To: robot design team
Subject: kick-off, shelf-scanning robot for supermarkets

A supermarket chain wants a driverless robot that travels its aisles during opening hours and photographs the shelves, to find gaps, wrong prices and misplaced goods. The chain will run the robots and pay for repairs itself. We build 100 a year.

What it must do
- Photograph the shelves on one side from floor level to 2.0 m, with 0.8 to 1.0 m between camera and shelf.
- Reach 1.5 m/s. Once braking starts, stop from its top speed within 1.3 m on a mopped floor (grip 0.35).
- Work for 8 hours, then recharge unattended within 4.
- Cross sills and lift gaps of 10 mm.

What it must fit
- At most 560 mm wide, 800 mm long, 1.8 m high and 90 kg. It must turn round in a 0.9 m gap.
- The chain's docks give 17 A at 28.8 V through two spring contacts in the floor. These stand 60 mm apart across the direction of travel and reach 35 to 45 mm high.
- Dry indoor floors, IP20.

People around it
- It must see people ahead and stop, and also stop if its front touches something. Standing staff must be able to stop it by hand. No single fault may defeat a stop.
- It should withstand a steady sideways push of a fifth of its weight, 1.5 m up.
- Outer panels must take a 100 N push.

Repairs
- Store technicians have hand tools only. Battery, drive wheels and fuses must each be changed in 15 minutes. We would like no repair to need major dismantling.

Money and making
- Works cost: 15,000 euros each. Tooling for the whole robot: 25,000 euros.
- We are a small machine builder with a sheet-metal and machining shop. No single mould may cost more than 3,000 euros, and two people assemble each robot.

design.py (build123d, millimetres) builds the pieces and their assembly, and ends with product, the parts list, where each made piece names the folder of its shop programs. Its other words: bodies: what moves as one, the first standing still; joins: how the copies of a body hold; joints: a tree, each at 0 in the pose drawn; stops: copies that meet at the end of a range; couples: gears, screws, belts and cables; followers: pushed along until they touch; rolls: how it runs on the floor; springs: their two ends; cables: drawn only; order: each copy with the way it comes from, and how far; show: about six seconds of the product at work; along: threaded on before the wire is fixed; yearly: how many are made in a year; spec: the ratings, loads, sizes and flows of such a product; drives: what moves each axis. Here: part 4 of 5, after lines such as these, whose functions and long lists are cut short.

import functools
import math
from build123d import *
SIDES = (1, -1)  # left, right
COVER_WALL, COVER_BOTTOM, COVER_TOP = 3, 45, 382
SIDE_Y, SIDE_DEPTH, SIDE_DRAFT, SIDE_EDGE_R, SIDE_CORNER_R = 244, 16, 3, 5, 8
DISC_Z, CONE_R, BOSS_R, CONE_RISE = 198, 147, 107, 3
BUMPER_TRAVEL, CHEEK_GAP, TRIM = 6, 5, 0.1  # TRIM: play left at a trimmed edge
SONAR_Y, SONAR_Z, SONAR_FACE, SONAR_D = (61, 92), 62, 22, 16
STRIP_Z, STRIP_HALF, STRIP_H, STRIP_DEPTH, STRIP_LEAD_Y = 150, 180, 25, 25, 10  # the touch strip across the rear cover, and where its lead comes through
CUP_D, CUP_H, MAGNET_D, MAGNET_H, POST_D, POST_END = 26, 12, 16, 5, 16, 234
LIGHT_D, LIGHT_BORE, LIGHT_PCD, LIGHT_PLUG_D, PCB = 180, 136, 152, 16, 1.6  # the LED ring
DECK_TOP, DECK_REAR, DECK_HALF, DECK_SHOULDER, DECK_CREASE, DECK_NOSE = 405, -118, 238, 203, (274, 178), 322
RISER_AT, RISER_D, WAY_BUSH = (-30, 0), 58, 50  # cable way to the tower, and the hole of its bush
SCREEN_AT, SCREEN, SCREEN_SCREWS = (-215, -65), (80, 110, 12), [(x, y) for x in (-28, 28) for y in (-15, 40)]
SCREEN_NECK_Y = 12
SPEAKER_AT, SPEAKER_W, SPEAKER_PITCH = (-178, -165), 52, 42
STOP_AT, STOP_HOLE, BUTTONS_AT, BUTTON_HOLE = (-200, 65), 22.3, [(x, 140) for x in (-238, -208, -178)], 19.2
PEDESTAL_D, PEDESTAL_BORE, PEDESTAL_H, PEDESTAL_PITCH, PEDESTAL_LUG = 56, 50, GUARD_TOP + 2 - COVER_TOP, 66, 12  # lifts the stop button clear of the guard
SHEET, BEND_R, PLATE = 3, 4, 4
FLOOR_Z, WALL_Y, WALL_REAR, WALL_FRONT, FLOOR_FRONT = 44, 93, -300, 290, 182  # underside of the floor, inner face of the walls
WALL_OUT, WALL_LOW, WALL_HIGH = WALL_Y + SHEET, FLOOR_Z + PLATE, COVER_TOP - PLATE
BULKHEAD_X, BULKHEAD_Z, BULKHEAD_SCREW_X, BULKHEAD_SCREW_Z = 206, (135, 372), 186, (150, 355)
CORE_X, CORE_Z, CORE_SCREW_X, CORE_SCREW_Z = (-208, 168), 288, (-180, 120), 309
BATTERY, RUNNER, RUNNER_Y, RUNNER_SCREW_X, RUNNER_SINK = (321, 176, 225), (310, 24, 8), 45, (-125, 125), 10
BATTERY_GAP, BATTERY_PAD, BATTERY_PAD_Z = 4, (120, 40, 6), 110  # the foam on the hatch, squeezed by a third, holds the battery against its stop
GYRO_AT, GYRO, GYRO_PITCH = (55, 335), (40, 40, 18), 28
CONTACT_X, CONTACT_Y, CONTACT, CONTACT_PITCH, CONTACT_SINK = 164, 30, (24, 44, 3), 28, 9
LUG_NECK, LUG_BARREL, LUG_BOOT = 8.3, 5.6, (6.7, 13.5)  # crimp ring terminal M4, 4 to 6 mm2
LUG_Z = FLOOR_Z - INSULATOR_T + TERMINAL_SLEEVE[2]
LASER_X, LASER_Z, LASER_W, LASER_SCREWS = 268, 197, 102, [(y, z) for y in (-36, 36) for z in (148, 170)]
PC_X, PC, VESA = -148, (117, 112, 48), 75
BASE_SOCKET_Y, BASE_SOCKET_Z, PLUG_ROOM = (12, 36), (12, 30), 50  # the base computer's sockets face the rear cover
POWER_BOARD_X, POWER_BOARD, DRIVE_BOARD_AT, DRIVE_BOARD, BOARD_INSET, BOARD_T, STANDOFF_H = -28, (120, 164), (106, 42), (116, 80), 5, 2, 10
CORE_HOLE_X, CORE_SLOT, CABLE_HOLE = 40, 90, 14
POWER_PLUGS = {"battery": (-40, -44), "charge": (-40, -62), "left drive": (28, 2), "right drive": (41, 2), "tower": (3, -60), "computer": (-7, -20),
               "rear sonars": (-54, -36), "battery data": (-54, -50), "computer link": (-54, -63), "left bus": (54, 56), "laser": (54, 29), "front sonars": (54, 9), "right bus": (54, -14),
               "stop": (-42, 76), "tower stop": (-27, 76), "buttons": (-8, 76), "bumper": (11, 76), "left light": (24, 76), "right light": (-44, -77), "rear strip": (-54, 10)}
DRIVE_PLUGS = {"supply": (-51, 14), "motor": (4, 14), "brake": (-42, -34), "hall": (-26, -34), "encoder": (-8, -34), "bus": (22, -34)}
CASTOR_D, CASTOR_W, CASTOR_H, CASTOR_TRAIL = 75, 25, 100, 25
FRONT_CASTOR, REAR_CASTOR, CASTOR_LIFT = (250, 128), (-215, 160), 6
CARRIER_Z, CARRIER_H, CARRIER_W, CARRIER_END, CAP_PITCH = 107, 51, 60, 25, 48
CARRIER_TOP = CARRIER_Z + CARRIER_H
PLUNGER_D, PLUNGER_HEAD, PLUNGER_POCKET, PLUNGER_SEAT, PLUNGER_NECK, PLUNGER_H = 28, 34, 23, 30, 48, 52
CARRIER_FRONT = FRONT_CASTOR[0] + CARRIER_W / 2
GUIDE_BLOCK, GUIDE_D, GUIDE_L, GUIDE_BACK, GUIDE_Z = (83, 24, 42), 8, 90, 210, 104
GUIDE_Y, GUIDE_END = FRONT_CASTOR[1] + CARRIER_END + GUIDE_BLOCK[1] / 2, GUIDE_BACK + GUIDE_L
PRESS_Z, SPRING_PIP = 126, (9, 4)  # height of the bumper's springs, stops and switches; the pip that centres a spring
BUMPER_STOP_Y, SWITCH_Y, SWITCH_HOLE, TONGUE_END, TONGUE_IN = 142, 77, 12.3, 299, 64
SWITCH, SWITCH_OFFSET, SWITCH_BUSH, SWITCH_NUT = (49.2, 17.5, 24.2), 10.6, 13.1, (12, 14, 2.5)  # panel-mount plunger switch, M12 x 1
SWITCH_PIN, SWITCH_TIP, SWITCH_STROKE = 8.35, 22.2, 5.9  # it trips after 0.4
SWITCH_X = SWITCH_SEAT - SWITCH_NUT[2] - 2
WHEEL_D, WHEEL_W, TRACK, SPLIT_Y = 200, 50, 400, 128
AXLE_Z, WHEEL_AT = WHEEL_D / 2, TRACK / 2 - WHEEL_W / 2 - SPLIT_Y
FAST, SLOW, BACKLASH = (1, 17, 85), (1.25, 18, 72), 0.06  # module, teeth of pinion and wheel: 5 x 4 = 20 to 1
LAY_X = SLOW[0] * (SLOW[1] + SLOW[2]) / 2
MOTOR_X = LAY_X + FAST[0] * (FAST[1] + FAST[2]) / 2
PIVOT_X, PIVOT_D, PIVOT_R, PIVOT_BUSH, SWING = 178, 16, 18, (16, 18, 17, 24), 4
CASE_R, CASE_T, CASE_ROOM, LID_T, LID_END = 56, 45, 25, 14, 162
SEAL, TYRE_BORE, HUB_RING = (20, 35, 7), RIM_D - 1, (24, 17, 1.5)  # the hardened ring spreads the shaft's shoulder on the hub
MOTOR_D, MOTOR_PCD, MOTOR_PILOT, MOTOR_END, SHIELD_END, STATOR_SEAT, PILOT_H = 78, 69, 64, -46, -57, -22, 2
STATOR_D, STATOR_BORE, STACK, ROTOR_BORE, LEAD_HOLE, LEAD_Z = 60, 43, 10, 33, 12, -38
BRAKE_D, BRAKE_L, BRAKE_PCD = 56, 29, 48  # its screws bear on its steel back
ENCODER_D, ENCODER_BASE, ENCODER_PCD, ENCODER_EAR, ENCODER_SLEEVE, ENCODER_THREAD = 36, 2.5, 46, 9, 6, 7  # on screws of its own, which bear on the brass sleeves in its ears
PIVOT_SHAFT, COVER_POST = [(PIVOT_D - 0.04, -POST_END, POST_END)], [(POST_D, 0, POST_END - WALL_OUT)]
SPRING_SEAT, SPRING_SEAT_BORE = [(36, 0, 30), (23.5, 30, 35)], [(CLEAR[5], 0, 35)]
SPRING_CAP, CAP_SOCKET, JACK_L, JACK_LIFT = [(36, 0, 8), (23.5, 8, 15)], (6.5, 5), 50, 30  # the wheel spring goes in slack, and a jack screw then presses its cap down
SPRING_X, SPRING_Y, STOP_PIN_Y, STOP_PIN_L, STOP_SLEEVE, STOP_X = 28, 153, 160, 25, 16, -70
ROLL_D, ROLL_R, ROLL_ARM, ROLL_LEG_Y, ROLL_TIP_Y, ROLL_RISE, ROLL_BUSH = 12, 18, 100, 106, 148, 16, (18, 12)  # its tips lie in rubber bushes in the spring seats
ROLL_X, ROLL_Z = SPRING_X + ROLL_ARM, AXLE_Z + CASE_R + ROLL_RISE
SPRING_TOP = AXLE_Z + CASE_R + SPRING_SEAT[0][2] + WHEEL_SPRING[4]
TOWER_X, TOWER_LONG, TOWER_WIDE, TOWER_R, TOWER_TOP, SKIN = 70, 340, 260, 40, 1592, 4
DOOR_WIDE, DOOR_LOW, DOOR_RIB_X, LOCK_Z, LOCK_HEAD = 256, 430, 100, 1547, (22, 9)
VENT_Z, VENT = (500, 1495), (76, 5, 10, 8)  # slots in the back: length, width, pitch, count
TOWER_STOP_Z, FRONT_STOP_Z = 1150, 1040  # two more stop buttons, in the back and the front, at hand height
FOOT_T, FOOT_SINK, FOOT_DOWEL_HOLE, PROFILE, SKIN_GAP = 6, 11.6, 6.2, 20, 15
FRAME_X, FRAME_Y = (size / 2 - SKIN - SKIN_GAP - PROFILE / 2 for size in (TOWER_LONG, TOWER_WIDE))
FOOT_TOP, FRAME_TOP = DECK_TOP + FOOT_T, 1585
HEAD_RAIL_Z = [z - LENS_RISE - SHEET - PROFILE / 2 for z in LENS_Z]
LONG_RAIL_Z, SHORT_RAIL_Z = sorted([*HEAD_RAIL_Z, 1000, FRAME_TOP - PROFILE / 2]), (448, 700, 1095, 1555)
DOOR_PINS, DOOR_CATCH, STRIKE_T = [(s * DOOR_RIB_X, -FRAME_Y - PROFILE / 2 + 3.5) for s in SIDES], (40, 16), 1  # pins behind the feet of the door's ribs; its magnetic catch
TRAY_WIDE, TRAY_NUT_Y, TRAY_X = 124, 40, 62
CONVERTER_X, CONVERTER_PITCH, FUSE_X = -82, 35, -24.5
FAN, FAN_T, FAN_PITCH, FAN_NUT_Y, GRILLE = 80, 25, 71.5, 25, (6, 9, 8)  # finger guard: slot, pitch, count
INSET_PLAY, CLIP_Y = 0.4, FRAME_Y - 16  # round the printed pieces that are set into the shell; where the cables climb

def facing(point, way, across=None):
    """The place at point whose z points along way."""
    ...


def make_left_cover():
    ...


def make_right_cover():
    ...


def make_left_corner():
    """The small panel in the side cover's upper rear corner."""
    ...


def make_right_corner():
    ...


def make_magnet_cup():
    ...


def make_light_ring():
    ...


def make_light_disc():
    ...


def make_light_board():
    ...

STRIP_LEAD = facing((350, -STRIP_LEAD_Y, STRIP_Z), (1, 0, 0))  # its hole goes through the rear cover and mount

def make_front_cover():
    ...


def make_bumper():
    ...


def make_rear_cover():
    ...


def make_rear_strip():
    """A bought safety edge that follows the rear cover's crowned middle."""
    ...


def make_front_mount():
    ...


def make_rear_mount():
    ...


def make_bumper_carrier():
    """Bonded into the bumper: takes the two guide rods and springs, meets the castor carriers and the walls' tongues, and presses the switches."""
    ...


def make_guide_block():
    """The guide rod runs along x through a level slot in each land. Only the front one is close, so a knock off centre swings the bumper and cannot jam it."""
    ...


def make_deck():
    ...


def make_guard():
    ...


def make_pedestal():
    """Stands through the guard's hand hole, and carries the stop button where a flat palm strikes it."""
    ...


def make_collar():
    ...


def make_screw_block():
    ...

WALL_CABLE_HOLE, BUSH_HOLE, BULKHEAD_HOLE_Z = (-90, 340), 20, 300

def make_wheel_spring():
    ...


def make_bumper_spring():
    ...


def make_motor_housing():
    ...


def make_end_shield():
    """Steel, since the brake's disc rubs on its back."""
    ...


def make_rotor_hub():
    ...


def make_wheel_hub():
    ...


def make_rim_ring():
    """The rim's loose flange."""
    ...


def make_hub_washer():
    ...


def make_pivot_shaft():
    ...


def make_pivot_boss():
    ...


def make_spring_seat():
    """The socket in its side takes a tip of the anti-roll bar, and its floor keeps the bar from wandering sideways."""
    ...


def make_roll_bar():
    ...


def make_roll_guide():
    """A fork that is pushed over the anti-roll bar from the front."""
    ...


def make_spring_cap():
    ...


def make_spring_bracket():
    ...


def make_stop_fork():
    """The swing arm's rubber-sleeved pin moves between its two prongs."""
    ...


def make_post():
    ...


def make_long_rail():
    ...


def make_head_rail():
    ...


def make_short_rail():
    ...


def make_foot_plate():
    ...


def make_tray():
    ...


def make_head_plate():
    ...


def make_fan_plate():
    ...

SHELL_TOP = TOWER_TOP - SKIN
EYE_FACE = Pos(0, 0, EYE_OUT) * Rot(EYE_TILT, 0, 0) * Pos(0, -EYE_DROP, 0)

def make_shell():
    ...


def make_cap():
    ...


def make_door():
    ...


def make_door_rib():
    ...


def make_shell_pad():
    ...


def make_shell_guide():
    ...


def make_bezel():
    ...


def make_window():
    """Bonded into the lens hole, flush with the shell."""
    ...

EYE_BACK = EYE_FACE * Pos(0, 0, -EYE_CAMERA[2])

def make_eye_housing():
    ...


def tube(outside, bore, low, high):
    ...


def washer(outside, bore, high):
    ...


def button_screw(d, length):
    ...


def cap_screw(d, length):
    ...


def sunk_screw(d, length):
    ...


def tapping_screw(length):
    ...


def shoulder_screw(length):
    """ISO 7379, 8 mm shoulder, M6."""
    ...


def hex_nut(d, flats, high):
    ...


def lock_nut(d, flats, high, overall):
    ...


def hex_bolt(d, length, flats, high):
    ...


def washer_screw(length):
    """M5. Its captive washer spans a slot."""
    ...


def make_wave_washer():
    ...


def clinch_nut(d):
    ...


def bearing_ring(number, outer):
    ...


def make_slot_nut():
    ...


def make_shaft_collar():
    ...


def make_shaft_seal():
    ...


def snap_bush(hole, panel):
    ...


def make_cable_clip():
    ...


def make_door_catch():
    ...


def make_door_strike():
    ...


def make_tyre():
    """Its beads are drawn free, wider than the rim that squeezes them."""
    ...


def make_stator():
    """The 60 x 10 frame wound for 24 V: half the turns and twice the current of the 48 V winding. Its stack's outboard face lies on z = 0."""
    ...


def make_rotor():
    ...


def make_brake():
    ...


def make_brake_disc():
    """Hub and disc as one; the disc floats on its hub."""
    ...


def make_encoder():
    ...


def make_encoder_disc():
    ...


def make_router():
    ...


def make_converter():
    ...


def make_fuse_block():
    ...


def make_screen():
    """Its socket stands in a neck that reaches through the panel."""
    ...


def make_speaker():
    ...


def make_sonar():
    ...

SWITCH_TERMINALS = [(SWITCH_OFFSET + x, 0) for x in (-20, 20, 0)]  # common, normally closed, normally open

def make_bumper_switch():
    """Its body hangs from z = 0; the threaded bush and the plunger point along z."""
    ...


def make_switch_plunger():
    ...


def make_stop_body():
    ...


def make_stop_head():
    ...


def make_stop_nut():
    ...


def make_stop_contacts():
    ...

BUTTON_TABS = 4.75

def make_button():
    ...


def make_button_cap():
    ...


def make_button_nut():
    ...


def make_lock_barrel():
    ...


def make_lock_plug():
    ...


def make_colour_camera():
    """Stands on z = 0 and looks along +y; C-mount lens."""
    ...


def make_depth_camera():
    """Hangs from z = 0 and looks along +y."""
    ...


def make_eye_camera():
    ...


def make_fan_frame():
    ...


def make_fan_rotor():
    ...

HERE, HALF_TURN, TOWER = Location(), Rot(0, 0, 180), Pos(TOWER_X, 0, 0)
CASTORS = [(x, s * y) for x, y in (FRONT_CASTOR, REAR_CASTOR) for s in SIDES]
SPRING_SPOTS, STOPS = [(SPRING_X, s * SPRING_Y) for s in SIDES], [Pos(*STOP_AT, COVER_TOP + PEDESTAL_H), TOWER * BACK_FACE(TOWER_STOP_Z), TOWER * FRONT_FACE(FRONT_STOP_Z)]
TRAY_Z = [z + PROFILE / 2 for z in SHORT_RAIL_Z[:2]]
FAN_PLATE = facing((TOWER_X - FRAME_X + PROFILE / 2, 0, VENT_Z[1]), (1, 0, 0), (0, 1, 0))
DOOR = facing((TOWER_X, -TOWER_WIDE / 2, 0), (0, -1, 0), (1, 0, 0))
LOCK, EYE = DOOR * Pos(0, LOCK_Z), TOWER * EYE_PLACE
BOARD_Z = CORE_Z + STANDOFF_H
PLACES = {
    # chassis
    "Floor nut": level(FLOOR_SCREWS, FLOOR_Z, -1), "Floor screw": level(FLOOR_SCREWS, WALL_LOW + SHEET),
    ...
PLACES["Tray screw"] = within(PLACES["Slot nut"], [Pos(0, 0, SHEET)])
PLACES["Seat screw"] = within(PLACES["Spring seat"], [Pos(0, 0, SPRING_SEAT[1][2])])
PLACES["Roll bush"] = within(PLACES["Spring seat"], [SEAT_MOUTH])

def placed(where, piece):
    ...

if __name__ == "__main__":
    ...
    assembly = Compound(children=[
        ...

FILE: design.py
        *placed("Wheel bearing", bearing_ring(6004, True)),  # Wheel bearing outer
        *placed("Wheel bearing", bearing_ring(6004, False)),  # Wheel bearing inner
        *placed("Lid bearing", bearing_ring(6002, True)),  # Lid bearing outer
        *placed("Lid bearing", bearing_ring(6002, False)),  # Lid bearing inner
        *placed("Motor bearing", bearing_ring(6001, True)),  # Motor bearing outer
        *placed("Motor bearing", bearing_ring(6001, False)),  # Motor bearing inner
        *placed("Small bearing", bearing_ring(6000, True)),  # Small bearing outer
        *placed("Small bearing", bearing_ring(6000, False)),  # Small bearing inner
        *placed("Wave washer", make_wave_washer()),  # Wave washer
        *placed("Shaft seal", make_shaft_seal()),  # Shaft seal
        *placed("Motor shaft", make_rotor_hub()),  # Rotor hub
        *placed("Motor shaft", make_motor_housing()),  # Motor housing
        *placed("Motor shaft", make_end_shield()),  # End shield
        *placed("Stator", make_stator()),  # Stator
        *placed("Stator", make_rotor()),  # Rotor
        *placed("Motor screw", cap_screw(4, 55)),  # Motor screw
        *placed("Brake", make_brake()),  # Brake
        *placed("Brake", make_brake_disc()),  # Brake disc
        *placed("Encoder", make_encoder()),  # Encoder
        *placed("Encoder", make_encoder_disc()),  # Encoder disc
        *placed("Encoder sleeve", washer(ENCODER_SLEEVE, 3.2, ENCODER_BASE)),  # Encoder sleeve
        *placed("Encoder screw", cap_screw(3, 8)),  # Encoder screw
        *placed("Brake screw", cap_screw(3, 40)),  # Brake screw
        *placed("Wheel hub", make_wheel_hub()),  # Wheel hub
        *placed("Wheel hub", make_tyre()),  # Tyre

        *placed("Rim ring", make_rim_ring()),  # Rim ring
        *placed("Rim screw", button_screw(5, 16)),  # Rim screw
        *placed("Hub ring", tube(*HUB_RING[:2], 0, HUB_RING[2])),  # Hub ring
        *placed("Hub washer", make_hub_washer()),  # Hub washer
        *placed("Hub screw", cap_screw(6, 20)),  # Hub screw
        *placed("Lead sleeve", tube(LEAD_HOLE + 0.4, LEAD_HOLE - 2, -8.5, 0.5)),  # Lead sleeve
        *placed("Stop pin", shoulder_screw(STOP_PIN_L)),  # Stop pin
        *placed("Stop pin", tube(STOP_SLEEVE, 8, 0, STOP_PIN_L)),  # Stop sleeve
        *placed("Spring seat", make_spring_seat()),  # Spring seat
        *placed("Seat screw", cap_screw(5, 45)),  # Seat screw
        *placed("Spring cap", make_spring_cap()),  # Spring cap
        *placed("Jack screw", hex_bolt(6, JACK_L, 10, 4)),  # Jack screw
        *placed("Jack nut", hex_nut(6, 10, 5.2)),  # Jack nut
        *placed("Wheel spring", make_wheel_spring()),  # Wheel spring
        *placed("Spring bracket", make_spring_bracket()),  # Spring bracket
        *placed("Bracket screw", button_screw(5, 10)),  # Bracket screw
        Pos(ROLL_X, 0, ROLL_Z) * make_roll_bar(),  # Roll bar-1
        *placed("Roll bush", tube(ROLL_BUSH[0] + 0.4, ROLL_D, -ROLL_BUSH[1], 0)),  # Roll bush
        *placed("Roll guide", make_roll_guide()),  # Roll guide
        *placed("Roll screw", washer_screw(25)),  # Roll screw
        *placed("Roll nut", clinch_nut(5)),  # Roll nut
        *placed("Stop fork", make_stop_fork()),  # Stop fork
        *placed("Fork screw", button_screw(5, 10)),  # Fork screw
        facing((PIVOT_X, 0, AXLE_Z), (0, 1, 0)) * make_pivot_shaft(),  # Pivot shaft-1
        *placed("Pivot boss", make_pivot_boss()),  # Pivot boss
        *placed("Boss screw", button_screw(5, 16)),  # Boss screw
        *placed("Shaft collar", make_shaft_collar()),  # Shaft collar
        *placed("Shaft collar", facing((PIVOT_SHAFT[0][0] / 2 + 8, 0, 6), (1, 0, 0)) * tube(6, 0, -8, 0)),  # Collar screw
        HERE * make_bumper(),  # Bumper-1
        HERE * make_bumper_carrier(),  # Bumper carrier-1
        *placed("Guide rod", tube(7, 6, -12, 0)),  # Guide insert
        *placed("Guide rod", shoulder_screw(GUIDE_L)),  # Guide rod
        *placed("Guide block", make_guide_block()),  # Guide block
        *placed("Guide screw", washer_screw(35)),  # Guide screw
        *placed("Bumper spring", make_bumper_spring()),  # Bumper spring
        *placed("Bumper switch", make_bumper_switch()),  # Bumper switch
        *placed("Bumper switch", make_switch_plunger()),  # Switch plunger
        *placed("Switch nut", hex_nut(*SWITCH_NUT)),  # Switch nut
        *placed("Sonar", make_sonar()),  # Sonar
        HERE * make_front_cover(),  # Front cover-1
        HERE * make_front_mount(),  # Front mount-1
        *placed("Mount screw", button_screw(5, 16)),  # Mount screw
        HALF_TURN * make_rear_cover(),  # Rear cover-1
        HALF_TURN * make_rear_mount(),  # Rear mount-1
        HALF_TURN * make_rear_strip(),  # Rear strip-1
        HERE * make_left_cover(),  # Left cover-1
        HERE * make_right_cover(),  # Right cover-1
        HERE * make_left_corner(),  # Left corner-1
        HERE * make_right_corner(),  # Right corner-1
        *placed("Magnet cup", make_magnet_cup()),  # Magnet cup
        *placed("Magnet", tube(MAGNET_D, 0, 0, MAGNET_H)),  # Magnet
        *placed("Light ring", make_light_board()),  # Light board
        *placed("Light ring", make_light_ring()),  # Light ring
        *placed("Light disc", make_light_disc()),  # Light disc
        *placed("Light screw", button_screw(3, 10)),  # Light screw
        *placed("Light nut", lock_nut(3, 5.5, 2.4, 4)),  # Light nut
        HERE * make_deck(),  # Deck-1
        *placed("Deck nut", clinch_nut(6)),  # Deck nut
        *placed("Deck screw", cap_screw(6, 20)),  # Deck screw
        *placed("Deck dowel", tube(6, 0, 0, 20)),  # Deck dowel
        HALF_TURN * Pos(0, 0, TRIM) * make_guard(),  # Guard-1
        Pos(TOWER_X, 0, DECK_TOP + TRIM) * make_collar(),  # Collar-1
        *placed("Screw block", make_screw_block()),  # Screw block
        *placed("Block screw", tapping_screw(13)),  # Block screw
        Pos(*SCREEN_AT, COVER_TOP) * make_screen(),  # Screen-1
        *placed("Screen screw", button_screw(4, 10)),  # Screen screw
        facing((*SPEAKER_AT, WALL_HIGH), (0, 0, -1), (1, 0, 0)) * make_speaker(),  # Speaker-1
        *placed("Speaker screw", button_screw(3, 6)),  # Speaker screw
        Pos(*STOP_AT, COVER_TOP) * make_pedestal(),  # Pedestal-1
        *placed("Pedestal screw", tapping_screw(13)),  # Pedestal screw
        *placed("Stop button", make_stop_body()),  # Stop button
        *placed("Stop button", make_stop_head()),  # Stop head
        *placed("Stop nut", make_stop_nut()),  # Stop nut
        *placed("Stop button", make_stop_contacts()),  # Stop contacts
        *placed("Button", make_button()),  # Button
        *placed("Button", make_button_cap()),  # Button cap
        *placed("Button nut", make_button_nut()),  # Button nut
        Pos(TOWER_X, 0, DECK_TOP) * make_foot_plate(),  # Foot plate-1
        *placed("Foot screw", cap_screw(6, 20)),  # Foot screw
        *placed("Post", make_post()),  # Post
        *placed("Heel screw", sunk_screw(5, 20)),  # Heel screw
        *placed("Long rail", make_long_rail()),  # Long rail
        *placed("Head rail", make_head_rail()),  # Head rail
        *placed("Short rail", make_short_rail()),  # Short rail
        *placed("Rail screw", washer_screw(35)),  # Rail screw
        Pos(*RISER_AT, FOOT_TOP) * snap_bush(WAY_BUSH, FOOT_T),  # Riser bush-1
        *placed("Cable clip", make_cable_clip()),  # Cable clip
        *placed("Tray", make_tray()),  # Tray
        *placed("Slot nut", make_slot_nut()),  # Slot nut
        *placed("Tray screw", button_screw(5, 8)),  # Tray screw
        Pos(TOWER_X + CONVERTER_X, 0, TRAY_Z[1] + SHEET) * make_converter(),  # Converter-1
        Pos(TOWER_X + FUSE_X, 0, TRAY_Z[1] + SHEET) * make_fuse_block(),  # Fuse block-1
        Pos(TOWER_X + TRAY_X, 0, TRAY_Z[1] + SHEET) * make_router(),  # Router-1
        *placed("Head plate", make_head_plate()),  # Head plate
        *placed("Colour camera", make_colour_camera()),  # Colour camera
        *placed("Camera screw", button_screw(3, 8)),  # Camera screw
        *placed("Depth camera", make_depth_camera()),  # Depth camera
        *placed("Head screw", button_screw(4, 30)),  # Head screw
        FAN_PLATE * make_fan_plate(),  # Fan plate-1
        FAN_PLATE * Pos(0, 0, -FAN_T) * make_fan_frame(),  # Fan frame-1
        FAN_PLATE * Pos(0, 0, -FAN_T) * make_fan_rotor(),  # Fan rotor-1
        *placed("Fan screw", button_screw(4, 30)),  # Fan screw
        *placed("Fan nut", clinch_nut(4)),  # Fan nut
        TOWER * make_shell(),  # Shell-1
        Pos(TOWER_X, 0, SHELL_TOP) * make_cap(),  # Cap-1
        *placed("Shell pad", make_shell_pad()),  # Shell pad
        *placed("Shell guide", make_shell_guide()),  # Shell guide
        *placed("Pad screw", washer_screw(25)),  # Pad screw
        *placed("Shell nut", make_slot_nut()),  # Shell nut
        *placed("Bezel", make_bezel()),  # Bezel
        *placed("Window", make_window()),  # Window
        EYE * make_eye_housing(),  # Eye housing-1
        EYE * EYE_BACK * make_eye_camera(),  # Eye camera-1
        *placed("Eye screw", button_screw(3, 8)),  # Eye screw
        DOOR * make_door(),  # Door-1
        *placed("Door rib", make_door_rib()),  # Door rib
        *placed("Door pin", tube(6, 0, 0, 20)),  # Door pin
        DOOR * Pos(0, HEAD_RAIL_Z[1], -SKIN - SKIN_GAP) * make_door_catch(),  # Door catch-1
        DOOR * Pos(0, HEAD_RAIL_Z[1], -SKIN - STRIKE_T) * make_door_strike(),  # Door strike-1
        LOCK * make_lock_barrel(),  # Lock barrel-1
        LOCK * make_lock_plug(),  # Lock plug-1
        LOCK * Pos(0, 0, -SKIN - 3) * hex_nut(19, 22, 3),  # Lock nut-1
    ])


# ======== The product

SHEET_AL, BAR_AL, PROFILE_AL, GEAR_STEEL = "aluminium 5052-H32", "aluminium 6061-T6", "aluminium 6063-T6", "alloy steel 42CrMo4"
RED, GREY, WHITE = "#b01e24 paint", "#a3a5a6 paint", "#d6d5d0 paint"
PITCH = {3: 0.5, 4: 0.7, 5: 0.8, 6: 1, 12: 1.75, 19: 1, 22: 1.5}
NAMES, CORNERS = ("left", "right"), ("front left", "front right", "rear left", "rear right")
made = lambda folder, material, finish, **more: {"folder": folder, "material": material, "finish": finish, **more}
unit = lambda name, material, finish, grams, **more: {"bought": name, "material": material, "finish": finish, "grams": grams, **more}
thread = lambda d, start, end, male=False: {"male": male, "d": d, "pitch": PITCH[d], "from": start, "to": end}
fine = lambda coarse: {**coarse, "pitch": 1}
bottom_threads = lambda spots, d, deep: [thread(d, (x, y, 0), (x, y, deep)) for x, y in spots]


def each(name, part=0, parts=1):
    """The copies of a piece, or those in one of so many equal parts of its list."""
    count = len(PLACES[name]) // parts
    return [f"{name}-{part * count + k + 1}" for k in range(count)]


def some(name, first, last):
    return [f"{name}-{k}" for k in range(first, last + 1)]


def put(copies, way=None, travel=40, **more):
    return {"put": [copies] if isinstance(copies, str) else copies, **({"from": way, "travel": travel} if way else {}), **more}


def driven(name, part=0, parts=1, travel=30, only=None):
    """Steps that bring copies in along their own axes, those of one direction together."""
    ways = {}
    for copy in only or each(name, part, parts):
        way = Plane(PLACES[name][int(copy.rpartition("-")[2]) - 1]).z_dir
        ways.setdefault(tuple(round(v, 5) + 0 for v in way), []).append(copy)
    return [put(copies, way, travel) for way, copies in ways.items()]


def group(name, *steps):
    return {"group": name, "steps": [s for step in steps for s in (step if isinstance(step, list) else [step])]}


TOP, BELOW, FRONT, BACK = (0, 0, 1), (0, 0, -1), (1, 0, 0), (-1, 0, 0)
bodies, joins, joints, stops, couples, springs, followers, drives, order = {"chassis": []}, [], [], [], [], [], [], [], []
join_all = lambda copies, to, how: joins.extend([copy, to, how] for copy in copies)

# ---- Drive units
for k, (side, s) in enumerate(zip(NAMES, SIDES)):
    n, out, into = k + 1, (0, s, 0), (0, -s, 0)
    one = lambda *names: [f"{name}-{n}" for name in names]
    rings = lambda name, i=n: [f"{name} outer-{i}", f"{name} inner-{i}"]
    wheel_b, lid_b, motor_b = rings("Wheel bearing"), rings("Lid bearing"), rings("Motor bearing")
    lay_out_b, lay_in_b, tail_b = (rings("Small bearing", 3 * k + i) for i in (1, 2, 3))
    arm, wheel, lay, rotor = (f"{side} {what}" for what in ("arm", "wheel", "lay shaft", "rotor"))
    bodies[arm] = one("Gear case", "Gear lid", "Shaft seal", "Motor housing", "End shield", "Stator", "Brake", "Encoder", "Stop pin", "Stop sleeve", "Spring seat", "Seat screw", "Roll bush", "Lead sleeve", "Wave washer")
    bodies[arm] += [c for name in ("Case screw", "Case dowel", "Pivot bush", "Motor screw", "Brake screw", "Encoder sleeve", "Encoder screw") for c in each(name, k, 2)] + [b[0] for b in (wheel_b, lid_b, motor_b, lay_out_b, lay_in_b, tail_b)]
    bodies[wheel] = one("Wheel shaft", "Output gear", "Gear key", "Wheel key", "Wheel hub", "Tyre", "Rim ring", "Hub ring", "Hub washer", "Hub screw") + each("Rim screw", k, 2) + [wheel_b[1], lid_b[1]]
    bodies[lay] = one("Lay shaft", "Lay gear") + [lay_out_b[1], lay_in_b[1]]
    bodies[rotor] = one("Motor shaft", "Rotor hub", "Rotor", "Brake key", "Brake disc", "Encoder disc") + [motor_b[1], tail_b[1]]
    join_all([*one("Shaft seal"), *each("Pivot bush", k, 2), *each("Case dowel", k, 2)], f"Gear case-{n}", "press")
    join_all([wheel_b[1], lid_b[1], *one("Output gear")], f"Wheel shaft-{n}", "press")
    join_all([lay_out_b[1], lay_in_b[1], *one("Lay gear")], f"Lay shaft-{n}", "press")
    join_all([motor_b[1], tail_b[1]], f"Motor shaft-{n}", "press")
    join_all(one("Rotor hub", "Brake disc", "Encoder disc"), f"Motor shaft-{n}", "glue")  # retaining compound
    join_all(one("Hub screw"), f"Wheel shaft-{n}", "glue")  # thread lock, which a key undoes; the other screws of drives and suspension get it too, but none in or next to plastic
    join_all(one("Lead sleeve"), f"Motor housing-{n}", "press")
    join_all(one("Roll bush"), f"Spring seat-{n}", "press")
    joins += [[*one("Rotor", "Rotor hub"), "glue"], [*one("Stator", "Motor housing"), "glue"], [*one("Tyre", "Wheel hub"), "press"]]
    hinge = lambda name, on, x, **more: {"name": name, "type": "hinge", "on": on, "moves": name, "at": (x, s * (SPLIT_Y + CASE_T / 2), AXLE_Z), "axis": (0, 1, 0), **more}
    joints += [hinge(arm, "chassis", PIVOT_X, range=(-SWING, SWING)), hinge(wheel, arm, 0), hinge(lay, arm, LAY_X), hinge(rotor, arm, MOTOR_X)]
    stops += [{"joint": arm, "at": end, "between": one("Stop sleeve", "Stop fork")} for end in (-SWING, SWING)]
    couples += [{"follows": lay, "drive": wheel, "ratio": -SLOW[2] / SLOW[1], "between": one("Lay shaft", "Output gear")},
                {"follows": rotor, "drive": lay, "ratio": -FAST[2] / FAST[1], "between": one("Motor shaft", "Lay gear")}]
    springs += [{"copy": f"Wheel spring-{n}", "from": ["chassis", (SPRING_X, s * SPRING_Y, SPRING_TOP)], "to": [arm, (SPRING_X, s * SPRING_Y, AXLE_Z + CASE_R + SPRING_SEAT[0][2])]}]
    drives += [{"joint": wheel, "by": one("Stator", "Rotor"), "rated": 9.5, "peak": 26, "speed": 1030, "brake": True}]  # 0.5 and 1.4 N m x 20 x 0.95; 1.8 m/s
    order += [
        group(f"{side} output", put(one("Wheel shaft")), put(one("Gear key"), FRONT, 15), put(one("Output gear"), out, 90), put(wheel_b, out, 70), put(lid_b, into, 20)),
        group(f"{side} lay", put(one("Lay shaft")), put(one("Lay gear"), into, 25), put(lay_out_b, out, 20), put(lay_in_b, into, 20)),
        group(f"{side} gears", put(f"@{side} output"), put(f"@{side} lay", FRONT, 20)),
        group(f"{side} rotor hub", put(one("Rotor hub")), put(one("Rotor"), into, 30)),
        group(f"{side} armature", put(one("Motor shaft")), put(motor_b, into, 100), put(f"@{side} rotor hub", into, 100), put(tail_b, into, 70)),
        group(f"{side} stator", put(one("Motor housing")), put(one("Stator"), into, 40), put(one("Lead sleeve"), BACK, 15)),
        group(f"{side} shield", put(one("End shield")), put(one("Wave washer"), out, 20)),
        group(f"{side} wheel", put(one("Wheel hub")), put(one("Tyre"), out, 60), put(one("Rim ring"), out), driven("Rim screw", k, 2)),
        group(f"{side} drive", put(one("Gear case")), driven("Pivot bush", k, 2), put(each("Case dowel", k, 2), into, 20),
              put(f"@{side} gears", into, 100), put(one("Gear lid"), into, 30), driven("Case screw", k, 2), put(one("Shaft seal"), out, 60),
              put(f"@{side} armature", into, 40), put(f"@{side} stator", into, 100), put(f"@{side} shield", into, 70), driven("Motor screw", k, 2, 60),
              put(one("Brake key"), FRONT, 10), put(one("Brake disc"), into, 50), put(one("Brake"), into, 50), driven("Brake screw", k, 2, 45),
              put(one("Encoder", "Encoder disc") + each("Encoder sleeve", k, 2), into, 30), driven("Encoder screw", k, 2),
              put(one("Hub ring"), out, 50), put(one("Wheel key"), FRONT, 10), put(one("Spring seat"), TOP), put(one("Seat screw"), TOP, 50), put(one("Roll bush"), into, 20)),
        group(f"{side} switch", put(one("Bumper switch", "Switch plunger")), put(each("Switch nut", k, 2)[0], FRONT, 30)),
        group(f"{side} jack", put(one("Jack screw")), put(one("Jack nut"), BELOW, 50)),
        group(f"{side} wall", put(f"{side.title()} wall-1"), driven("Wall nut", k, 2), driven("Top nut", k, 2), driven("Hatch nut", k, 2), driven("Roll nut", k, 2),
              put(one("Front carrier", "Rear carrier"), out), driven("Carrier screw", k, 2), put(one("Guide block"), out), driven("Guide screw", k, 2, 40),
              put(each("Cover post", k, 2), out), driven("Post screw", k, 2), put(one("Stop fork", "Spring bracket"), out), driven("Fork screw", k, 2), driven("Bracket screw", k, 2),
              put(f"@{side} switch", BACK, 30), put(each("Switch nut", k, 2)[1], FRONT, 30)),
        group(f"{side} cover", put(f"{side.title()} cover-1"), driven("Magnet cup", k, 2), driven("Magnet", k, 3), put(one("Light board"), out), driven("Light screw", k, 2), driven("Light nut", k, 2),
              put(one("Light ring"), out), put(one("Light disc"), out))]
    # walls, side covers, and the bumper's switches and springs
    join_all(each("Wall nut", k, 2) + each("Top nut", k, 2) + each("Hatch nut", k, 2) + each("Roll nut", k, 2), f"{side.title()} wall-1", "press")
    join_all(one("Window trim"), f"{side.title()} wall-1", "glue")
    join_all(one("Cable bush"), f"{side.title()} wall-1", "snap")
    join_all(each("Magnet cup", k, 2) + one("Light ring"), f"{side.title()} cover-1", "glue")
    joins += [[*one("Light disc", "Light ring"), "glue"]] + [[magnet, cup, "glue"] for magnet, cup in zip(each("Magnet", k, 3), each("Magnet cup", k, 2))]
    joins += [[magnet, post, "magnet"] for magnet, post in zip(each("Magnet", k, 3), each("Cover post", k, 2) + ["Pivot shaft-1"])]
    bodies[f"{side} switch"] = one("Switch plunger")
    joints += [{"name": f"{side} switch", "type": "slide", "on": "chassis", "moves": f"{side} switch", "at": (SWITCH_X + SWITCH_BUSH, s * SWITCH_Y, PRESS_Z), "axis": BACK, "range": (0, SWITCH_STROKE)}]
    followers += [{"joint": f"{side} switch", "between": [f"Switch plunger-{n}", "Bumper carrier-1"], "toward": -1}]
    springs += [{"copy": f"Bumper spring-{n}", "from": ["chassis", (CARRIER_FRONT, s * GUIDE_Y, PRESS_Z)], "to": ["bumper", (GUIDE_END, s * GUIDE_Y, PRESS_Z)]}]
springs += [{"copy": "Roll bar-1", "from": ["left arm", (SPRING_X, ROLL_TIP_Y, ROLL_Z)], "to": ["right arm", (SPRING_X, -ROLL_TIP_Y, ROLL_Z)]}]

for k, (corner, (x, y)) in enumerate(zip(CORNERS, CASTORS)):
    n, carrier = k + 1, f"Front carrier-{k + 1}" if k < 2 else f"Rear carrier-{k - 1}"
    lift, swivel, roller = (f"{corner} {what}" for what in ("plunger", "swivel", "castor wheel"))
    bodies.update({lift: [f"Plunger-{n}", f"Castor head-{n}"], swivel: [f"Castor fork-{n}"], roller: [f"Castor wheel-{n}"]})
    joints += [{"name": lift, "type": "slide", "on": "chassis", "moves": lift, "at": (x, y, CARRIER_Z + 20), "axis": TOP, "range": (0, CASTOR_LIFT)},
               {"name": swivel, "type": "hinge", "on": lift, "moves": swivel, "at": (x, y, CASTOR_H - 5), "axis": TOP},
               {"name": roller, "type": "hinge", "on": swivel, "moves": roller, "at": (x + CASTOR_TRAIL, y, CASTOR_D / 2), "axis": (0, 1, 0)}]
    stops += [{"joint": lift, "at": 0, "between": [f"Plunger-{n}", carrier]}, {"joint": lift, "at": CASTOR_LIFT, "between": [f"Plunger-{n}", "Slot plate-1" if k < 2 else f"Carrier cap-{k - 1}"]}]
    joins += [[f"Castor head-{n}", f"Plunger-{n}", "glue"]]  # thread lock
    springs += [{"copy": f"Castor spring-{n}", "from": ["chassis", (x, y, CARRIER_TOP)], "to": [lift, (x, y, CASTOR_H + PLUNGER_SEAT)]}]

bodies["bumper"] = ["Bumper-1", "Bumper carrier-1", *some("Guide insert", 1, 2), *each("Guide rod"), *each("Sonar", 0, 2)]
bodies.update({"lock": ["Lock plug-1"], "fan": ["Fan rotor-1"]})
joints += [{"name": "bumper", "type": "slide", "on": "chassis", "moves": "bumper", "at": (FRONT_CASTOR[0], GUIDE_Y, GUIDE_Z), "axis": BACK, "range": (0, BUMPER_TRAVEL)},
           {"name": "lock", "type": "hinge", "on": "chassis", "moves": "lock", "at": (TOWER_X, -TOWER_WIDE / 2, LOCK_Z), "axis": (0, 1, 0), "range": (0, 90), "holds_by": ["Lock plug-1", "Lock barrel-1"]},
           {"name": "fan", "type": "hinge", "on": "chassis", "moves": "fan", "at": tuple((FAN_PLATE * Pos(0, 0, -FAN_T / 2)).position), "axis": FRONT}]
for n, (what, at) in enumerate(zip(("stop button", "tower stop", "front stop"), STOPS), 1):
    bodies[what] = [f"Stop head-{n}"]
    joints += [{"name": what, "type": "slide", "on": "chassis", "moves": what, "at": tuple((at * Pos(0, 0, 10)).position), "axis": tuple(round(-v) for v in Plane(at).z_dir), "range": (0, 5),
                "holds_by": [f"Stop head-{n}", f"Stop button-{n}"]}]
for what, cap, at in zip(("on button", "off button", "brake release"), each("Button cap"), BUTTONS_AT):
    bodies[what] = [cap]
    joints += [{"name": what, "type": "slide", "on": "chassis", "moves": what, "at": (*at, COVER_TOP + 2), "axis": BELOW, "range": (0, 2.5)}]
stops += [{"joint": "bumper", "at": 0, "between": ["Guide rod-1", "Guide block-1"]}, {"joint": "bumper", "at": BUMPER_TRAVEL, "between": ["Bumper carrier-1", "Front carrier-1"]}]
stops += [{"joint": "bumper", "at": BUMPER_TRAVEL, "between": ["Bumper carrier-1", f"{side.title()} wall-1"]} for side in NAMES]

for name, sheet in (("Floor nut", "Floor"), ("Bulkhead nut", "Bulkhead"), ("Core nut", "Core tray"), ("Standoff", "Core tray"), ("Deck nut", "Top plate"), ("Deck dowel", "Deck"), ("Door pin", "Foot plate"), ("Fan nut", "Fan plate")):
    join_all(each(name), f"{sheet}-1", "press")
join_all(some("Guide insert", 1, 2), "Bumper carrier-1", "press")
join_all(each("Sonar", 0, 2), "Bumper-1", "snap")
join_all(each("Sonar", 1, 2), "Rear cover-1", "snap")
join_all(each("Magnet", 2, 3), "Rear mount-1", "glue")
join_all(each("Magnet", 2, 3), "Battery hatch-1", "magnet")
join_all(each("Screw block", 0, 2), "Guard-1", "glue")
join_all(each("Screw block", 1, 2), "Collar-1", "glue")
join_all(each("Shell pad") + each("Shell guide") + each("Bezel") + each("Window") + ["Eye housing-1", "Cap-1"], "Shell-1", "glue")
join_all(each("Door rib") + ["Door strike-1"], "Door-1", "glue")
joins += [["Door catch-1", "Long rail-4", "glue"], ["Door catch-1", "Door strike-1", "magnet"], ["Battery key-1", "Floor-1", "press"]]
joins += [["Bulkhead bush-1", "Bulkhead-1", "snap"], ["Riser bush-1", "Foot plate-1", "snap"], ["Slot trim-1", "Core tray-1", "glue"], ["Battery pad-1", "Battery hatch-1", "glue"]]
joins += [[clip, f"Short rail-{n}", "glue"] for clip, n in zip(each("Cable clip"), (3, 5, 6, 4, 6))]
joins += [["Bumper carrier-1", "Bumper-1", "glue"], ["Front mount-1", "Front cover-1", "glue"], ["Rear mount-1", "Rear cover-1", "glue"], ["Rear strip-1", "Rear cover-1", "glue"]] + [["Battery-1", runner, "rests"] for runner in each("Runner")]

# ---- Order of assembly: the groups that are built on the bench, then the robot from the floor plate up
LEFT, RIGHT = (0, 1, 0), (0, -1, 0)
order += [
    group("bulkhead", put("Bulkhead-1"), driven("Bulkhead nut"), put("Laser-1", FRONT), driven("Laser screw"),
          put("Bulkhead bush-1", FRONT), put("Gyroscope-1", FRONT), driven("Unit screw", only=some("Unit screw", 23, 24))),
    group("hatch", put("Battery hatch-1"), put("Battery pad-1", FRONT)),
    group("core", put("Core tray-1"), driven("Core nut"), put(each("Standoff"), BELOW), put("Slot trim-1", TOP), put("Base computer-1", TOP), driven("Unit screw", only=some("Unit screw", 1, 4)),
          put(["Power board-1", *each("Drive board")], TOP), driven("Board screw")),
    group("guard", put("Guard-1"), put(each("Screw block", 0, 2), BELOW)),
    group("collar", put("Collar-1"), put(each("Screw block", 1, 2), BELOW)),
    group("pedestal", put("Pedestal-1"), put(["Stop button-1", "Stop head-1"], TOP, 60), put("Stop nut-1", BELOW, 80), put("Stop contacts-1", BELOW, 80)),
    group("top plate", put("Top plate-1"), driven("Deck nut"), put(["Left corner-1", "Right corner-1"], BELOW), driven("Block screw", 2, 3), put("Screen-1", TOP), driven("Screen screw"),
          put("Speaker-1", BELOW), driven("Speaker screw"), put("@pedestal", TOP), driven("Pedestal screw"),
          *[put([body, cap], TOP, 50) for body, cap in zip(each("Button"), each("Button cap"))], put(each("Button nut"), BELOW, 50)),
    group("deck", put("Deck-1"), driven("Deck dowel"), put("@collar", TOP), driven("Block screw", 1, 3)),
    group("bumper", put("Bumper-1"), put("Bumper carrier-1", BACK, 150), put(some("Guide insert", 1, 2), BACK), driven("Sonar", 0, 2)),
    group("front cover", put("Front cover-1"), put("Front mount-1", BACK, 160)),
    group("rear cover", put("Rear cover-1"), put("Rear mount-1", FRONT, 160), put(each("Magnet", 2, 3), FRONT), driven("Sonar", 1, 2), put("Rear strip-1", BACK)),
    group("foot", put("Foot plate-1"), put("Riser bush-1", TOP), driven("Door pin"), driven("Post"), driven("Heel screw")),
    group("computers", put("Tray-1"), put(each("Computer"), TOP), driven("Unit screw", only=some("Unit screw", 5, 12))),
    group("supply", put("Tray-2"), put(["Converter-1", "Fuse block-1", "Router-1"], TOP), driven("Unit screw", only=some("Unit screw", 13, 22))),
    *[group(f"rail {n}", put(f"Short rail-{n}"), put(nuts, LEFT, 180)) for n, nuts in (
        (1, each("Slot nut", 0, 5)), (2, each("Slot nut", 1, 5)), (3, each("Slot nut", 2, 5)), (4, each("Slot nut", 3, 5) + each("Shell nut", 0, 3)),
        (6, each("Shell nut", 1, 3)), (8, each("Slot nut", 4, 5) + each("Shell nut", 2, 3)))],
    *[group(f"head {n}", put(f"Head plate-{n}"), put(f"Colour camera-{n}", TOP), driven("Camera screw", n - 1, 2), put(f"Head rail-{n}", BELOW), put(f"Depth camera-{n}", BELOW), driven("Head screw", n - 1, 2, 40)) for n in (1, 2)],
    group("fan", put("Fan plate-1"), driven("Fan nut"), put(["Fan frame-1", "Fan rotor-1"], BACK), driven("Fan screw", travel=40), put("@rail 8", BACK), driven("Tray screw", 4, 5)),
    group("eye", put("Eye housing-1"), put("Eye camera-1", tuple(Plane(EYE * EYE_FACE).z_dir)), driven("Eye screw")),
    group("shell", put("Shell-1"), put(each("Shell pad"), FRONT), put(each("Shell guide"), BACK), put(each("Bezel") + each("Window"), RIGHT), put("@eye", BACK, 60)),
    group("door", put("Door-1"), put(each("Door rib") + ["Door strike-1"], LEFT), put("Lock barrel-1", RIGHT, 50), put("Lock nut-1", LEFT, 50)),
    put("Floor-1"), *driven("Floor nut"), put("Battery key-1", TOP), *driven("Runner"), *driven("Runner screw"), put("Battery stop-1", TOP), *driven("Battery stop screw"),
    put("Insulator-1", BELOW), put("Insulator-2", TOP),
    *[step for name in ("Contact", "Contact screw", "Contact washer", "Contact nut", "Terminal screw", "Terminal sleeve", "Cable lug", "Lug washer", "Lock washer", "Terminal nut") for step in driven(name)],
    put("@left wall", TOP), *driven("Floor screw", only=each("Floor screw")[::2]), put("@right wall", TOP), *driven("Floor screw", only=each("Floor screw")[1::2]),
    put("Roll bar-1", LEFT, 260, turn={"at": (ROLL_X, 0, ROLL_Z), "axis": RIGHT, "angle": 90}),  # through the motors' openings with its legs hanging, and then swung up
    *[put(guide, path=[(45, 0, 0), (0, -20 * s, 0), (0, 0, 250)]) for guide, s in zip(each("Roll guide"), SIDES)], *driven("Roll screw"),
    *[put(each("Plunger")[k::2], path=[(0, 0, 62), (0, 70 * s, 0)]) for k, s in enumerate(SIDES)],
    *[put([f"Castor {part}-{n}" for part in ("head", "fork", "wheel")], BELOW) for n in range(1, 5)], *driven("Castor spring", travel=35),
    put("@bulkhead", TOP, 320), *driven("Bulkhead screw"), put("Slot plate-1", path=[(0, 0, 5), (200, 0, 0)]), *driven("Carrier cap"),
    *driven("Cap screw"), *driven("Tab screw"),  # the tabs' holes line up once the cap screws have drawn the slot plate down on the castor springs
    put(each("Bumper spring"), FRONT), put("@bumper", FRONT, 150), *[put(rod, path=[(-105, 0, 0), (0, 100 * s, 0)]) for rod, s in zip(each("Guide rod"), SIDES)],
    put("Pivot shaft-1", LEFT, 480),
    *[step for n, (side, out) in enumerate(zip(NAMES, (LEFT, RIGHT)), 1) for step in (
        put(f"Pivot boss-{n}", out, 150), *driven("Boss screw", n - 1, 2),
        put(f"Stop sleeve-{n}", out), put(f"@{side} drive", out, 240), put(f"Stop pin-{n}", BACK, 40), put(f"Shaft collar-{n}", out, 70), put(f"Collar screw-{n}", TOP, 12),
        *[put(f"{piece}-{n}", path=[(0, 0, 11), (0, 60 * out[1], 0)]) for piece in ("Wheel spring", "Spring cap")], put(f"@{side} jack", TOP, 50),
        put(f"@{side} wheel", out, 70), put(f"Hub washer-{n}", out), put(f"Hub screw-{n}", out))],
    put("@core", TOP, 100), *driven("Core screw"), *driven("Cable bush"), *driven("Window trim"),  # these two would stand in the tray's way
    put("Battery-1", BACK, 340), put("@hatch", BACK), *driven("Hatch screw"),
    put("@top plate", TOP, 60), *driven("Top screw"), put("@guard", TOP, 60), *driven("Block screw", 0, 3), put("@deck", TOP), *driven("Deck screw"),
    put("@front cover", FRONT, 160), *driven("Mount screw"), put("@rear cover", BACK, 160),
    put("@foot", TOP, 60), *driven("Foot screw"),
    put(["@rail 1"], TOP, 1200), put(["@rail 2"], TOP, 1200), *driven("Rail screw", 4, 8, 40), put("@computers", TOP, 1200), *driven("Tray screw", only=some("Tray screw", 1, 4)),
    put("Long rail-1", RIGHT), put("@head 1", LEFT, 100), put("@rail 3", FRONT), put("@rail 4", BACK), *driven("Rail screw", 5, 8, 40), put("@supply", TOP, 900), *driven("Tray screw", only=some("Tray screw", 5, 8)),
    put(["Long rail-2", "Long rail-5"], LEFT), put(["Long rail-3", "Long rail-4", "Long rail-6"], RIGHT), put("@head 2", LEFT, 100), *driven("Rail screw", 0, 2, 40),
    put(["Short rail-5", "Short rail-7"], FRONT), put("@rail 6", BACK), put("@fan", BACK), *driven("Rail screw", 3, 4, 40), *driven("Cable clip", travel=20),
    put("Door catch-1", RIGHT), put("@shell", TOP, 1200), *driven("Pad screw"),
    put(["Stop button-2", "Stop head-2"], BACK, 60), put("Stop nut-2", FRONT), put("Stop contacts-2", FRONT),
    put(["Stop button-3", "Stop head-3"], FRONT, 60), put("Stop nut-3", BACK), put("Stop contacts-3", BACK),
    put("@door", path=[(0, 0, 30), (0, -60, 0)], turn={"at": (TOWER_X, -TOWER_WIDE / 2, FOOT_TOP), "axis": FRONT, "angle": 2.5}),
    put("Lock plug-1", path=[(0, 60, 0), (0, 0, 80)]),  # the lock goes into the door whole and open, and is turned shut here
    put("Cap-1", TOP), put("@left cover", LEFT), put("@right cover", RIGHT)]

# ---- Electrics
# Rails
#   BAT     25.6 V, 60 A fuse in the pack: battery to the power board. The floor contacts charge it at 28.8 V, 17 A through F4 (25 A) and the ideal diode Q5:
#           they are dead off the dock, and charge a robot that is off or flat
#   STANDBY 25.6 V, F5 2 A, always live: on button and brake release
#   MAIN    25.6 V, 35 A: behind relay K3, which holds itself. The on button pulls it in, and so does one pulse as the robot meets the dock. Only the controller drops it,
#           on the dock or off it: after the off button, or at a tenth of the charge, it has the computers shut down and waits for them, 60 s at most
#   DRIVES  25.6 V, F1 30 A: behind stop relays K1 and K2 in series, to both drive boards (11 A each; 31 A in the phases for seconds, at low speed)
#   BRAKES  25 V, 0.8 A, by the bus cables: from AUX through F6 (2 A) and the pilot relays K7 and K4 in series; or from the brake release button.
#           The pilot relays close first, and charge the drive boards through 220 ohms and a diode, which lets nothing back from the motors
#   AUX     25.6 V, F3 5 A: base computer, laser, relay coils and all logic, so that the encoders count on through a stop; the power and drive boards each make 12 V and 5 V, 1 A, from it
#   TOWER   25.6 V, F2 10 A: fuse block, and from it the two head computers and the converter (12 V, 10 A for router and fan)
# Stop circuit, two channels, stop category 1
#   One current-limited supply feeds both channels' loops. The rear strip's layers lie at the live end of one loop and the earthed end of the other:
#   a press joins them, which pulls that supply down and drops both relays. The drives reverse at 0.05 m/s at most
#   Each channel is a loop through an NC contact of all three stop buttons, one bumper switch and one layer of the rear strip to a force-guided relay, K5 or K6, which holds itself: once it has dropped,
#   only the pulse that the on button gives as it is let go pulls it in again. Through it one safety output of the laser becomes RUN1 or RUN2.
#   When either falls, the drives brake at 1.5 m/s2, into the battery: 1.2 s and 1.08 m from full speed. After 1.3 s, within 4%, that channel's timer opens K1 and K7,
#   or K2 and K4, without any controller: either pair alone cuts the drives off and closes the brakes. The power board's controller watches both encoders through the ramp,
#   and opens all four within 0.1 s if a wheel does not slow. Before each start it reads the voltage behind every relay, and so finds a welded one
# Loads and inputs
#   wheel motors     three half bridges on each drive board, J2 (50 A), by the motor cable (3 x 1.5 mm2); Hall sensors on J4 by the Hall lead
#   brakes           Q7 on each drive board, J3, by the brake lead; the release button feeds them and switches Q8, with the robot on, off or stopped
#   encoders         J5 on each drive board, by the encoder lead; the bus cables and J7 carry their signals on to the laser
#   stop buttons     J8 and J18 on the power board, by the two stop cables; the tower's front button is in series with its rear one
#   rear strip       J20 on the power board, four wires
#   laser            supply, two safety outputs and both wheels' speed, push-pull at 24 V, on J7: it picks its field by speed and direction, so the robot can creep, dock and back away;
#                    its outputs come on again 2 s after the field is clear; its scans go by Ethernet to the base computer
#   battery          charge, current and temperature from its management board, J19, by the data lead; the power board also measures the pack's and the dock's voltage
#   bumper switches  J10; on (changeover), off (NC) and brake release (NO) buttons J9; sonars J11 and J12, chained on the RS-485 bus; light rings J16 and J17
#   screen, gyro     USB of the base computer; the speaker is on its loudspeaker output
#   cameras          USB 3, 5 V: the lower head on one tower computer, the upper head and the eye on the other; all computers on the router
#   fan              12 V from the converter, by the fan leads
# A cable of several cores is drawn as one, without its plugs and ties
RUN_Z, SOCKET_Z, TOWER_RUN_Y, PIN_PITCH = 345, BOARD_Z + BOARD_T + 1, 76, 2.5


def cable(d, corners, finish="black rubber", starts_on="chassis"):
    """Straight runs between corners, with bends of four diameters where there is room. A cable from a moving body hangs free through its first bend."""
    corners = [Vector(p) for p in corners]
    ways = [(b - a).normalized() for a, b in zip(corners, corners[1:])]
    needs = [0] + [4 * d * math.tan(math.radians(a.get_angle(b)) / 2) for a, b in zip(ways, ways[1:])] + [0]
    fits = [min(1, ((b - a).length - 1) / max(m + n, 1)) for a, b, m, n in zip(corners, corners[1:], needs, needs[1:])]
    points = [(corners[0], ways[0])]
    for k in range(1, len(ways)):
        back = needs[k] * min(fits[k - 1], fits[k])
        points += [(corners[k] - ways[k - 1] * back, ways[k - 1]), (corners[k] + ways[k] * back, ways[k])]
    points += [(corners[-1], ways[-1])]
    if starts_on != "chassis" and len(corners) > 4:
        points, ends_on = points[:1] + points[3:], "chassis"
    else:
        ends_on = starts_on
    return {"d": d, "finish": finish, "through": [[ends_on if k else starts_on, [round(v, 2) for v in at], [round(v, 3) for v in way]] for k, (at, way) in enumerate(points)]}


def down_to(x, y, z, tall=0):
    return [(x, y, z), (x, y, SOCKET_Z + tall)]

def base_port(s, column, row, z):
    """From height z, down beside the base computer and round to a socket in its back, with straight room for the plug."""
    y, lane, low = s * BASE_SOCKET_Y[column], s * (78 - 10 * column), CORE_Z + SHEET + BASE_SOCKET_Z[row]
    drop, back = PC_X + 44 - 10 * row, PC_X - PC[1] / 2
    turn = back - PLUG_ROOM - 8 * (1 - column)
    return [(drop, lane, z), (drop, lane, low), (turn, lane, low), (turn, y, low), (back + 6, y, low)]


power_plug = lambda name, z=RUN_Z, pole=0: down_to(POWER_BOARD_X + POWER_PLUGS[name][0] - 3.6 * pole, POWER_PLUGS[name][1], z)
drive_plug = lambda name, s, z=RUN_Z: down_to(DRIVE_BOARD_AT[0] + DRIVE_PLUGS[name][0], s * DRIVE_BOARD_AT[1] + DRIVE_PLUGS[name][1], z, 12 * (name == "motor"))
into_side = lambda x, s, z, out=TOWER_RUN_Y: [(x, s * out, z), (x, s * (PC[1] / 2 - 6), z)]
tower_port = lambda which, x, s: into_side(TOWER_X + which * TRAY_X + x, s, TRAY_Z[0] + SHEET + 20)
SUPPLY_Z = TRAY_Z[1] + SHEET + 14
router_port = lambda x: into_side(TOWER_X + TRAY_X + x, -1, SUPPLY_Z)
fuse_port = lambda x, s, out=TOWER_RUN_Y: into_side(TOWER_X + FUSE_X + x, s, SUPPLY_Z - 5, out)
converter_port = lambda x, s: [(TOWER_X + CONVERTER_X + x, s * y, SUPPLY_Z) for y in (TOWER_RUN_Y, 55)]
behind = lambda at, depths: [(at * Pos(0, 0, -depth)).position for depth in depths]
BUTTON_WIRES = [(0, 1), (0, -1), (0, 0), (1, 0), (1, -1), (2, 1), (2, -1)]  # for each pin of J9 the button and its tab: 1 NO, -1 common, 0 NC
GREY_LEAD, DATA_LEAD, POLES = "grey plastic", "blue plastic", ("red rubber", "black rubber")
cables = []
for side, s, pole_colour in zip(NAMES, SIDES, POLES):
    x, hole_x, hole_z = CORE_HOLE_X, *WALL_CABLE_HOLE
    battery_plug = (WALL_REAR + BATTERY_GAP + 20, 3.6 * s - 12)
    cables += [cable(6, [(*battery_plug, WALL_LOW + RUNNER[2] + BATTERY[2] - 30), (*battery_plug, RUN_Z + 21), (PC_X, battery_plug[1], RUN_Z + 21), *power_plug("battery", RUN_Z + 21, -s)], pole_colour),
               cable(4, [*[(CONTACT_X - back, s * CONTACT_Y, LUG_Z + LUG_BARREL / 2) for back in (LUG_NECK + 2, 45)], (x + 35, 14 * s, 62), (x, 14 * s, 62),
                         (x, 14 * s, RUN_Z + 10), *power_plug("charge", RUN_Z + 10, -s)], pole_colour),
               cable(6, power_plug(f"{side} drive", RUN_Z - 10)[::-1] + drive_plug("supply", s, RUN_Z - 10)),
               cable(5, power_plug(f"{side} bus", RUN_Z + 3)[::-1] + drive_plug("bus", s, RUN_Z + 3), GREY_LEAD),
               cable(3, [*power_plug(f"{side} light", hole_z - 4)[::-1], (hole_x + 3, 70 * s, hole_z - 4), (hole_x + 3, 200 * s, hole_z - 4), (70, 210 * s, 320), (0, 210 * s, DISC_Z + LIGHT_PCD / 2), (0, s * (SIDE_Y + 2), DISC_Z + LIGHT_PCD / 2)])]
    for (drop, _), apart, colour in zip(SWITCH_TERMINALS, (0, PIN_PITCH), POLES):
        terminal, z = [(SWITCH_X - SWITCH[2] - back, s * SWITCH_Y, PRESS_Z - drop) for back in (3, 14)], RUN_Z + 27 + s * 2.5 + apart
        pin = power_plug("bumper", z, 0.7 * (s + 0.5 - apart / PIN_PITCH))
        cables += [cable(1.4, [*terminal, (230, (70 - apart) * s, 122), (192, (70 - apart) * s, 122), (180, (70 - apart) * s, z), *pin], colour)]
    # motor cable, Hall, brake and encoder leads: each loops from the swing arm up to the slot in the core tray
    for plug, d, r, z, lift, lane, finish in (("motor", 6.5, MOTOR_D / 2 - 2, LEAD_Z - 1, 1.2, 38, "orange rubber"), ("hall", 2.5, MOTOR_D / 2 - 2, LEAD_Z + 1, -3.4, 31, GREY_LEAD),
                                              ("brake", 3, BRAKE_D / 2, SHIELD_END - BRAKE_L / 2, 0, 26, "black rubber"), ("encoder", 3, 24, SHIELD_END - BRAKE_L - 9, 0, 21, GREY_LEAD)):
        y = s * (SPLIT_Y + z)
        cables += [cable(d, [(MOTOR_X - r, y, AXLE_Z + lift), (x - 4, y, AXLE_Z + lift), (x - 4, y - 4 * s, 185), (x, lane * s, 255), (x, lane * s, RUN_Z + 15), *drive_plug(plug, s, RUN_Z + 15)], finish, f"{side} arm")]
for sonars, body in ((each("Sonar", 0, 2), "bumper"), (each("Sonar", 1, 2), "chassis")):
    row = sorted((PLACES["Sonar"][int(name[6:]) - 1] for name in sonars), key=lambda at: at.position.Y)
    cables += [cable(2, behind(a * Pos(0, 3), (13, 22)) + behind(b * Pos(0, -3), (22, 13)), GREY_LEAD, body) for a, b in zip(row, row[1:])]
front_sonar, rear_sonar = PLACES["Sonar"][0], PLACES["Sonar"][4]
through_bulkhead = lambda y: [(BULKHEAD_X + 20, y, LASER_Z + 36), (BULKHEAD_X + 20, y, BULKHEAD_HOLE_Z + 8), (BULKHEAD_X - 25, y, BULKHEAD_HOLE_Z + 8), (145, y, RUN_Z + 23)]
up_the_riser = lambda x, y: [(RISER_AT[0] + x, y, RUN_Z + 10), (RISER_AT[0] + x, y, 435), (RISER_AT[0] + x, -TOWER_RUN_Y, 435), (RISER_AT[0] + x, -TOWER_RUN_Y, 660)]
cables += [
    cable(2, [*behind(front_sonar, (13, 45)), (260, 0, SONAR_Z), (194, 0, SONAR_Z), (194, 0, 200), (176, -24, RUN_Z - 8), *power_plug("front sonars", RUN_Z - 8)], GREY_LEAD, "bumper"),
    cable(2, [*behind(rear_sonar, (13, 30)), (-312, -20, 130), (-312, -20, RUN_Z + 5), *power_plug("rear sonars", RUN_Z + 5)], GREY_LEAD),
    cable(3, [*behind(HALF_TURN * STRIP_LEAD, (6, 38)), (-312, STRIP_LEAD_Y, RUN_Z + 7), *power_plug("rear strip", RUN_Z + 7)], "yellow plastic"),
    cable(3, [(battery_plug[0], 25, z) for z in (WALL_LOW + RUNNER[2] + BATTERY[2] - 30, RUN_Z + 2)] + [(PC_X, 25, RUN_Z + 2), *power_plug("battery data", RUN_Z + 2)], GREY_LEAD),
    cable(5, through_bulkhead(-6) + power_plug("laser", RUN_Z + 23)),
    cable(4, through_bulkhead(6) + base_port(1, 1, 1, RUN_Z + 20), DATA_LEAD),
    cable(4, [(STOP_AT[0] + 5, STOP_AT[1], z) for z in (COVER_TOP + PEDESTAL_H - 47, RUN_Z + 17)] + power_plug("stop", RUN_Z + 17), "yellow plastic"),
    cable(3, [(BULKHEAD_X + 11, GYRO_AT[0] - GYRO[0] / 2, GYRO_AT[1]), (BULKHEAD_X + 20, 14, GYRO_AT[1]), *through_bulkhead(14)[1:], *base_port(1, 1, 0, RUN_Z + 14)]),
    *[cable(1.4, [(x + s * BUTTON_TABS, y, COVER_TOP - 37), (x + s * BUTTON_TABS, y, z - 14), (-130, y, z - 14), *[(WALL_CABLE_HOLE[0] - 3, out, z) for out in (y - 10, 84)], (-60, 84, z),
                  *power_plug("buttons", z, 0.7 * (3 - pin))], POLES[s < 0])
      for pin, (button, s) in enumerate(BUTTON_WIRES) for (x, y), z in [(BUTTONS_AT[button], 335.2 + 1.6 * pin)]],
    cable(4, power_plug("computer")[::-1] + base_port(-1, 1, 0, RUN_Z)),
    cable(3, power_plug("computer link", RUN_Z + 6)[::-1] + base_port(-1, 1, 1, RUN_Z + 6), GREY_LEAD),
    cable(3, [(SCREEN_AT[0], SCREEN_AT[1] + SCREEN_NECK_Y, z) for z in (WALL_HIGH - 1, RUN_Z + 12)] + base_port(-1, 0, 1, RUN_Z + 12)),
    cable(2, [(SPEAKER_AT[0] + 16, SPEAKER_AT[1], 358), (WALL_CABLE_HOLE[0] - 3, SPEAKER_AT[1], 343), (WALL_CABLE_HOLE[0] - 3, -78, 343), *base_port(-1, 0, 0, 343)]),
    # the tower's three cables, which unplug behind its door
    cable(6, power_plug("tower", RUN_Z + 10)[::-1] + up_the_riser(8, -4) + [(0, -TOWER_RUN_Y, SUPPLY_Z - 5)] + fuse_port(-10, -1)),
    cable(5, base_port(1, 0, 1, RUN_Z + 10)[::-1] + up_the_riser(-8, 6) + [(TOWER_X, -TOWER_RUN_Y, 690)] + router_port(-20), DATA_LEAD),
    cable(4, power_plug("tower stop", RUN_Z + 10)[::-1] + up_the_riser(-17, -6)[:2] + [(TOWER_X - FRAME_X + 18, -CLIP_Y, z) for z in (435, TOWER_STOP_Z - 40)]
          + behind(STOPS[1] * Pos(-5, 0), (75, 47)), "yellow plastic"),
    cable(4, behind(STOPS[1] * Pos(5, 0), (47, 75)) + [(x, CLIP_Y, LONG_RAIL_Z[1]) for x in (-25, 160)] + behind(STOPS[2] * Pos(5, 0), (75, 47)), "yellow plastic"),
    cable(3, fuse_port(0, 1)[::-1] + converter_port(15, 1)), cable(3, converter_port(15, -1)[::-1] + router_port(-40)),
    *[cable(1.4, converter_port(s - 15, 1)[::-1] + [(TOWER_X - FRAME_X + 16 + s, CLIP_Y, z) for z in (790, 1400)] + [(TOWER_X - FRAME_X + s, 30, VENT_Z[1] - FAN / 2 - z) for z in (20, 0)], colour)
      for s, colour in zip(SIDES, POLES)],
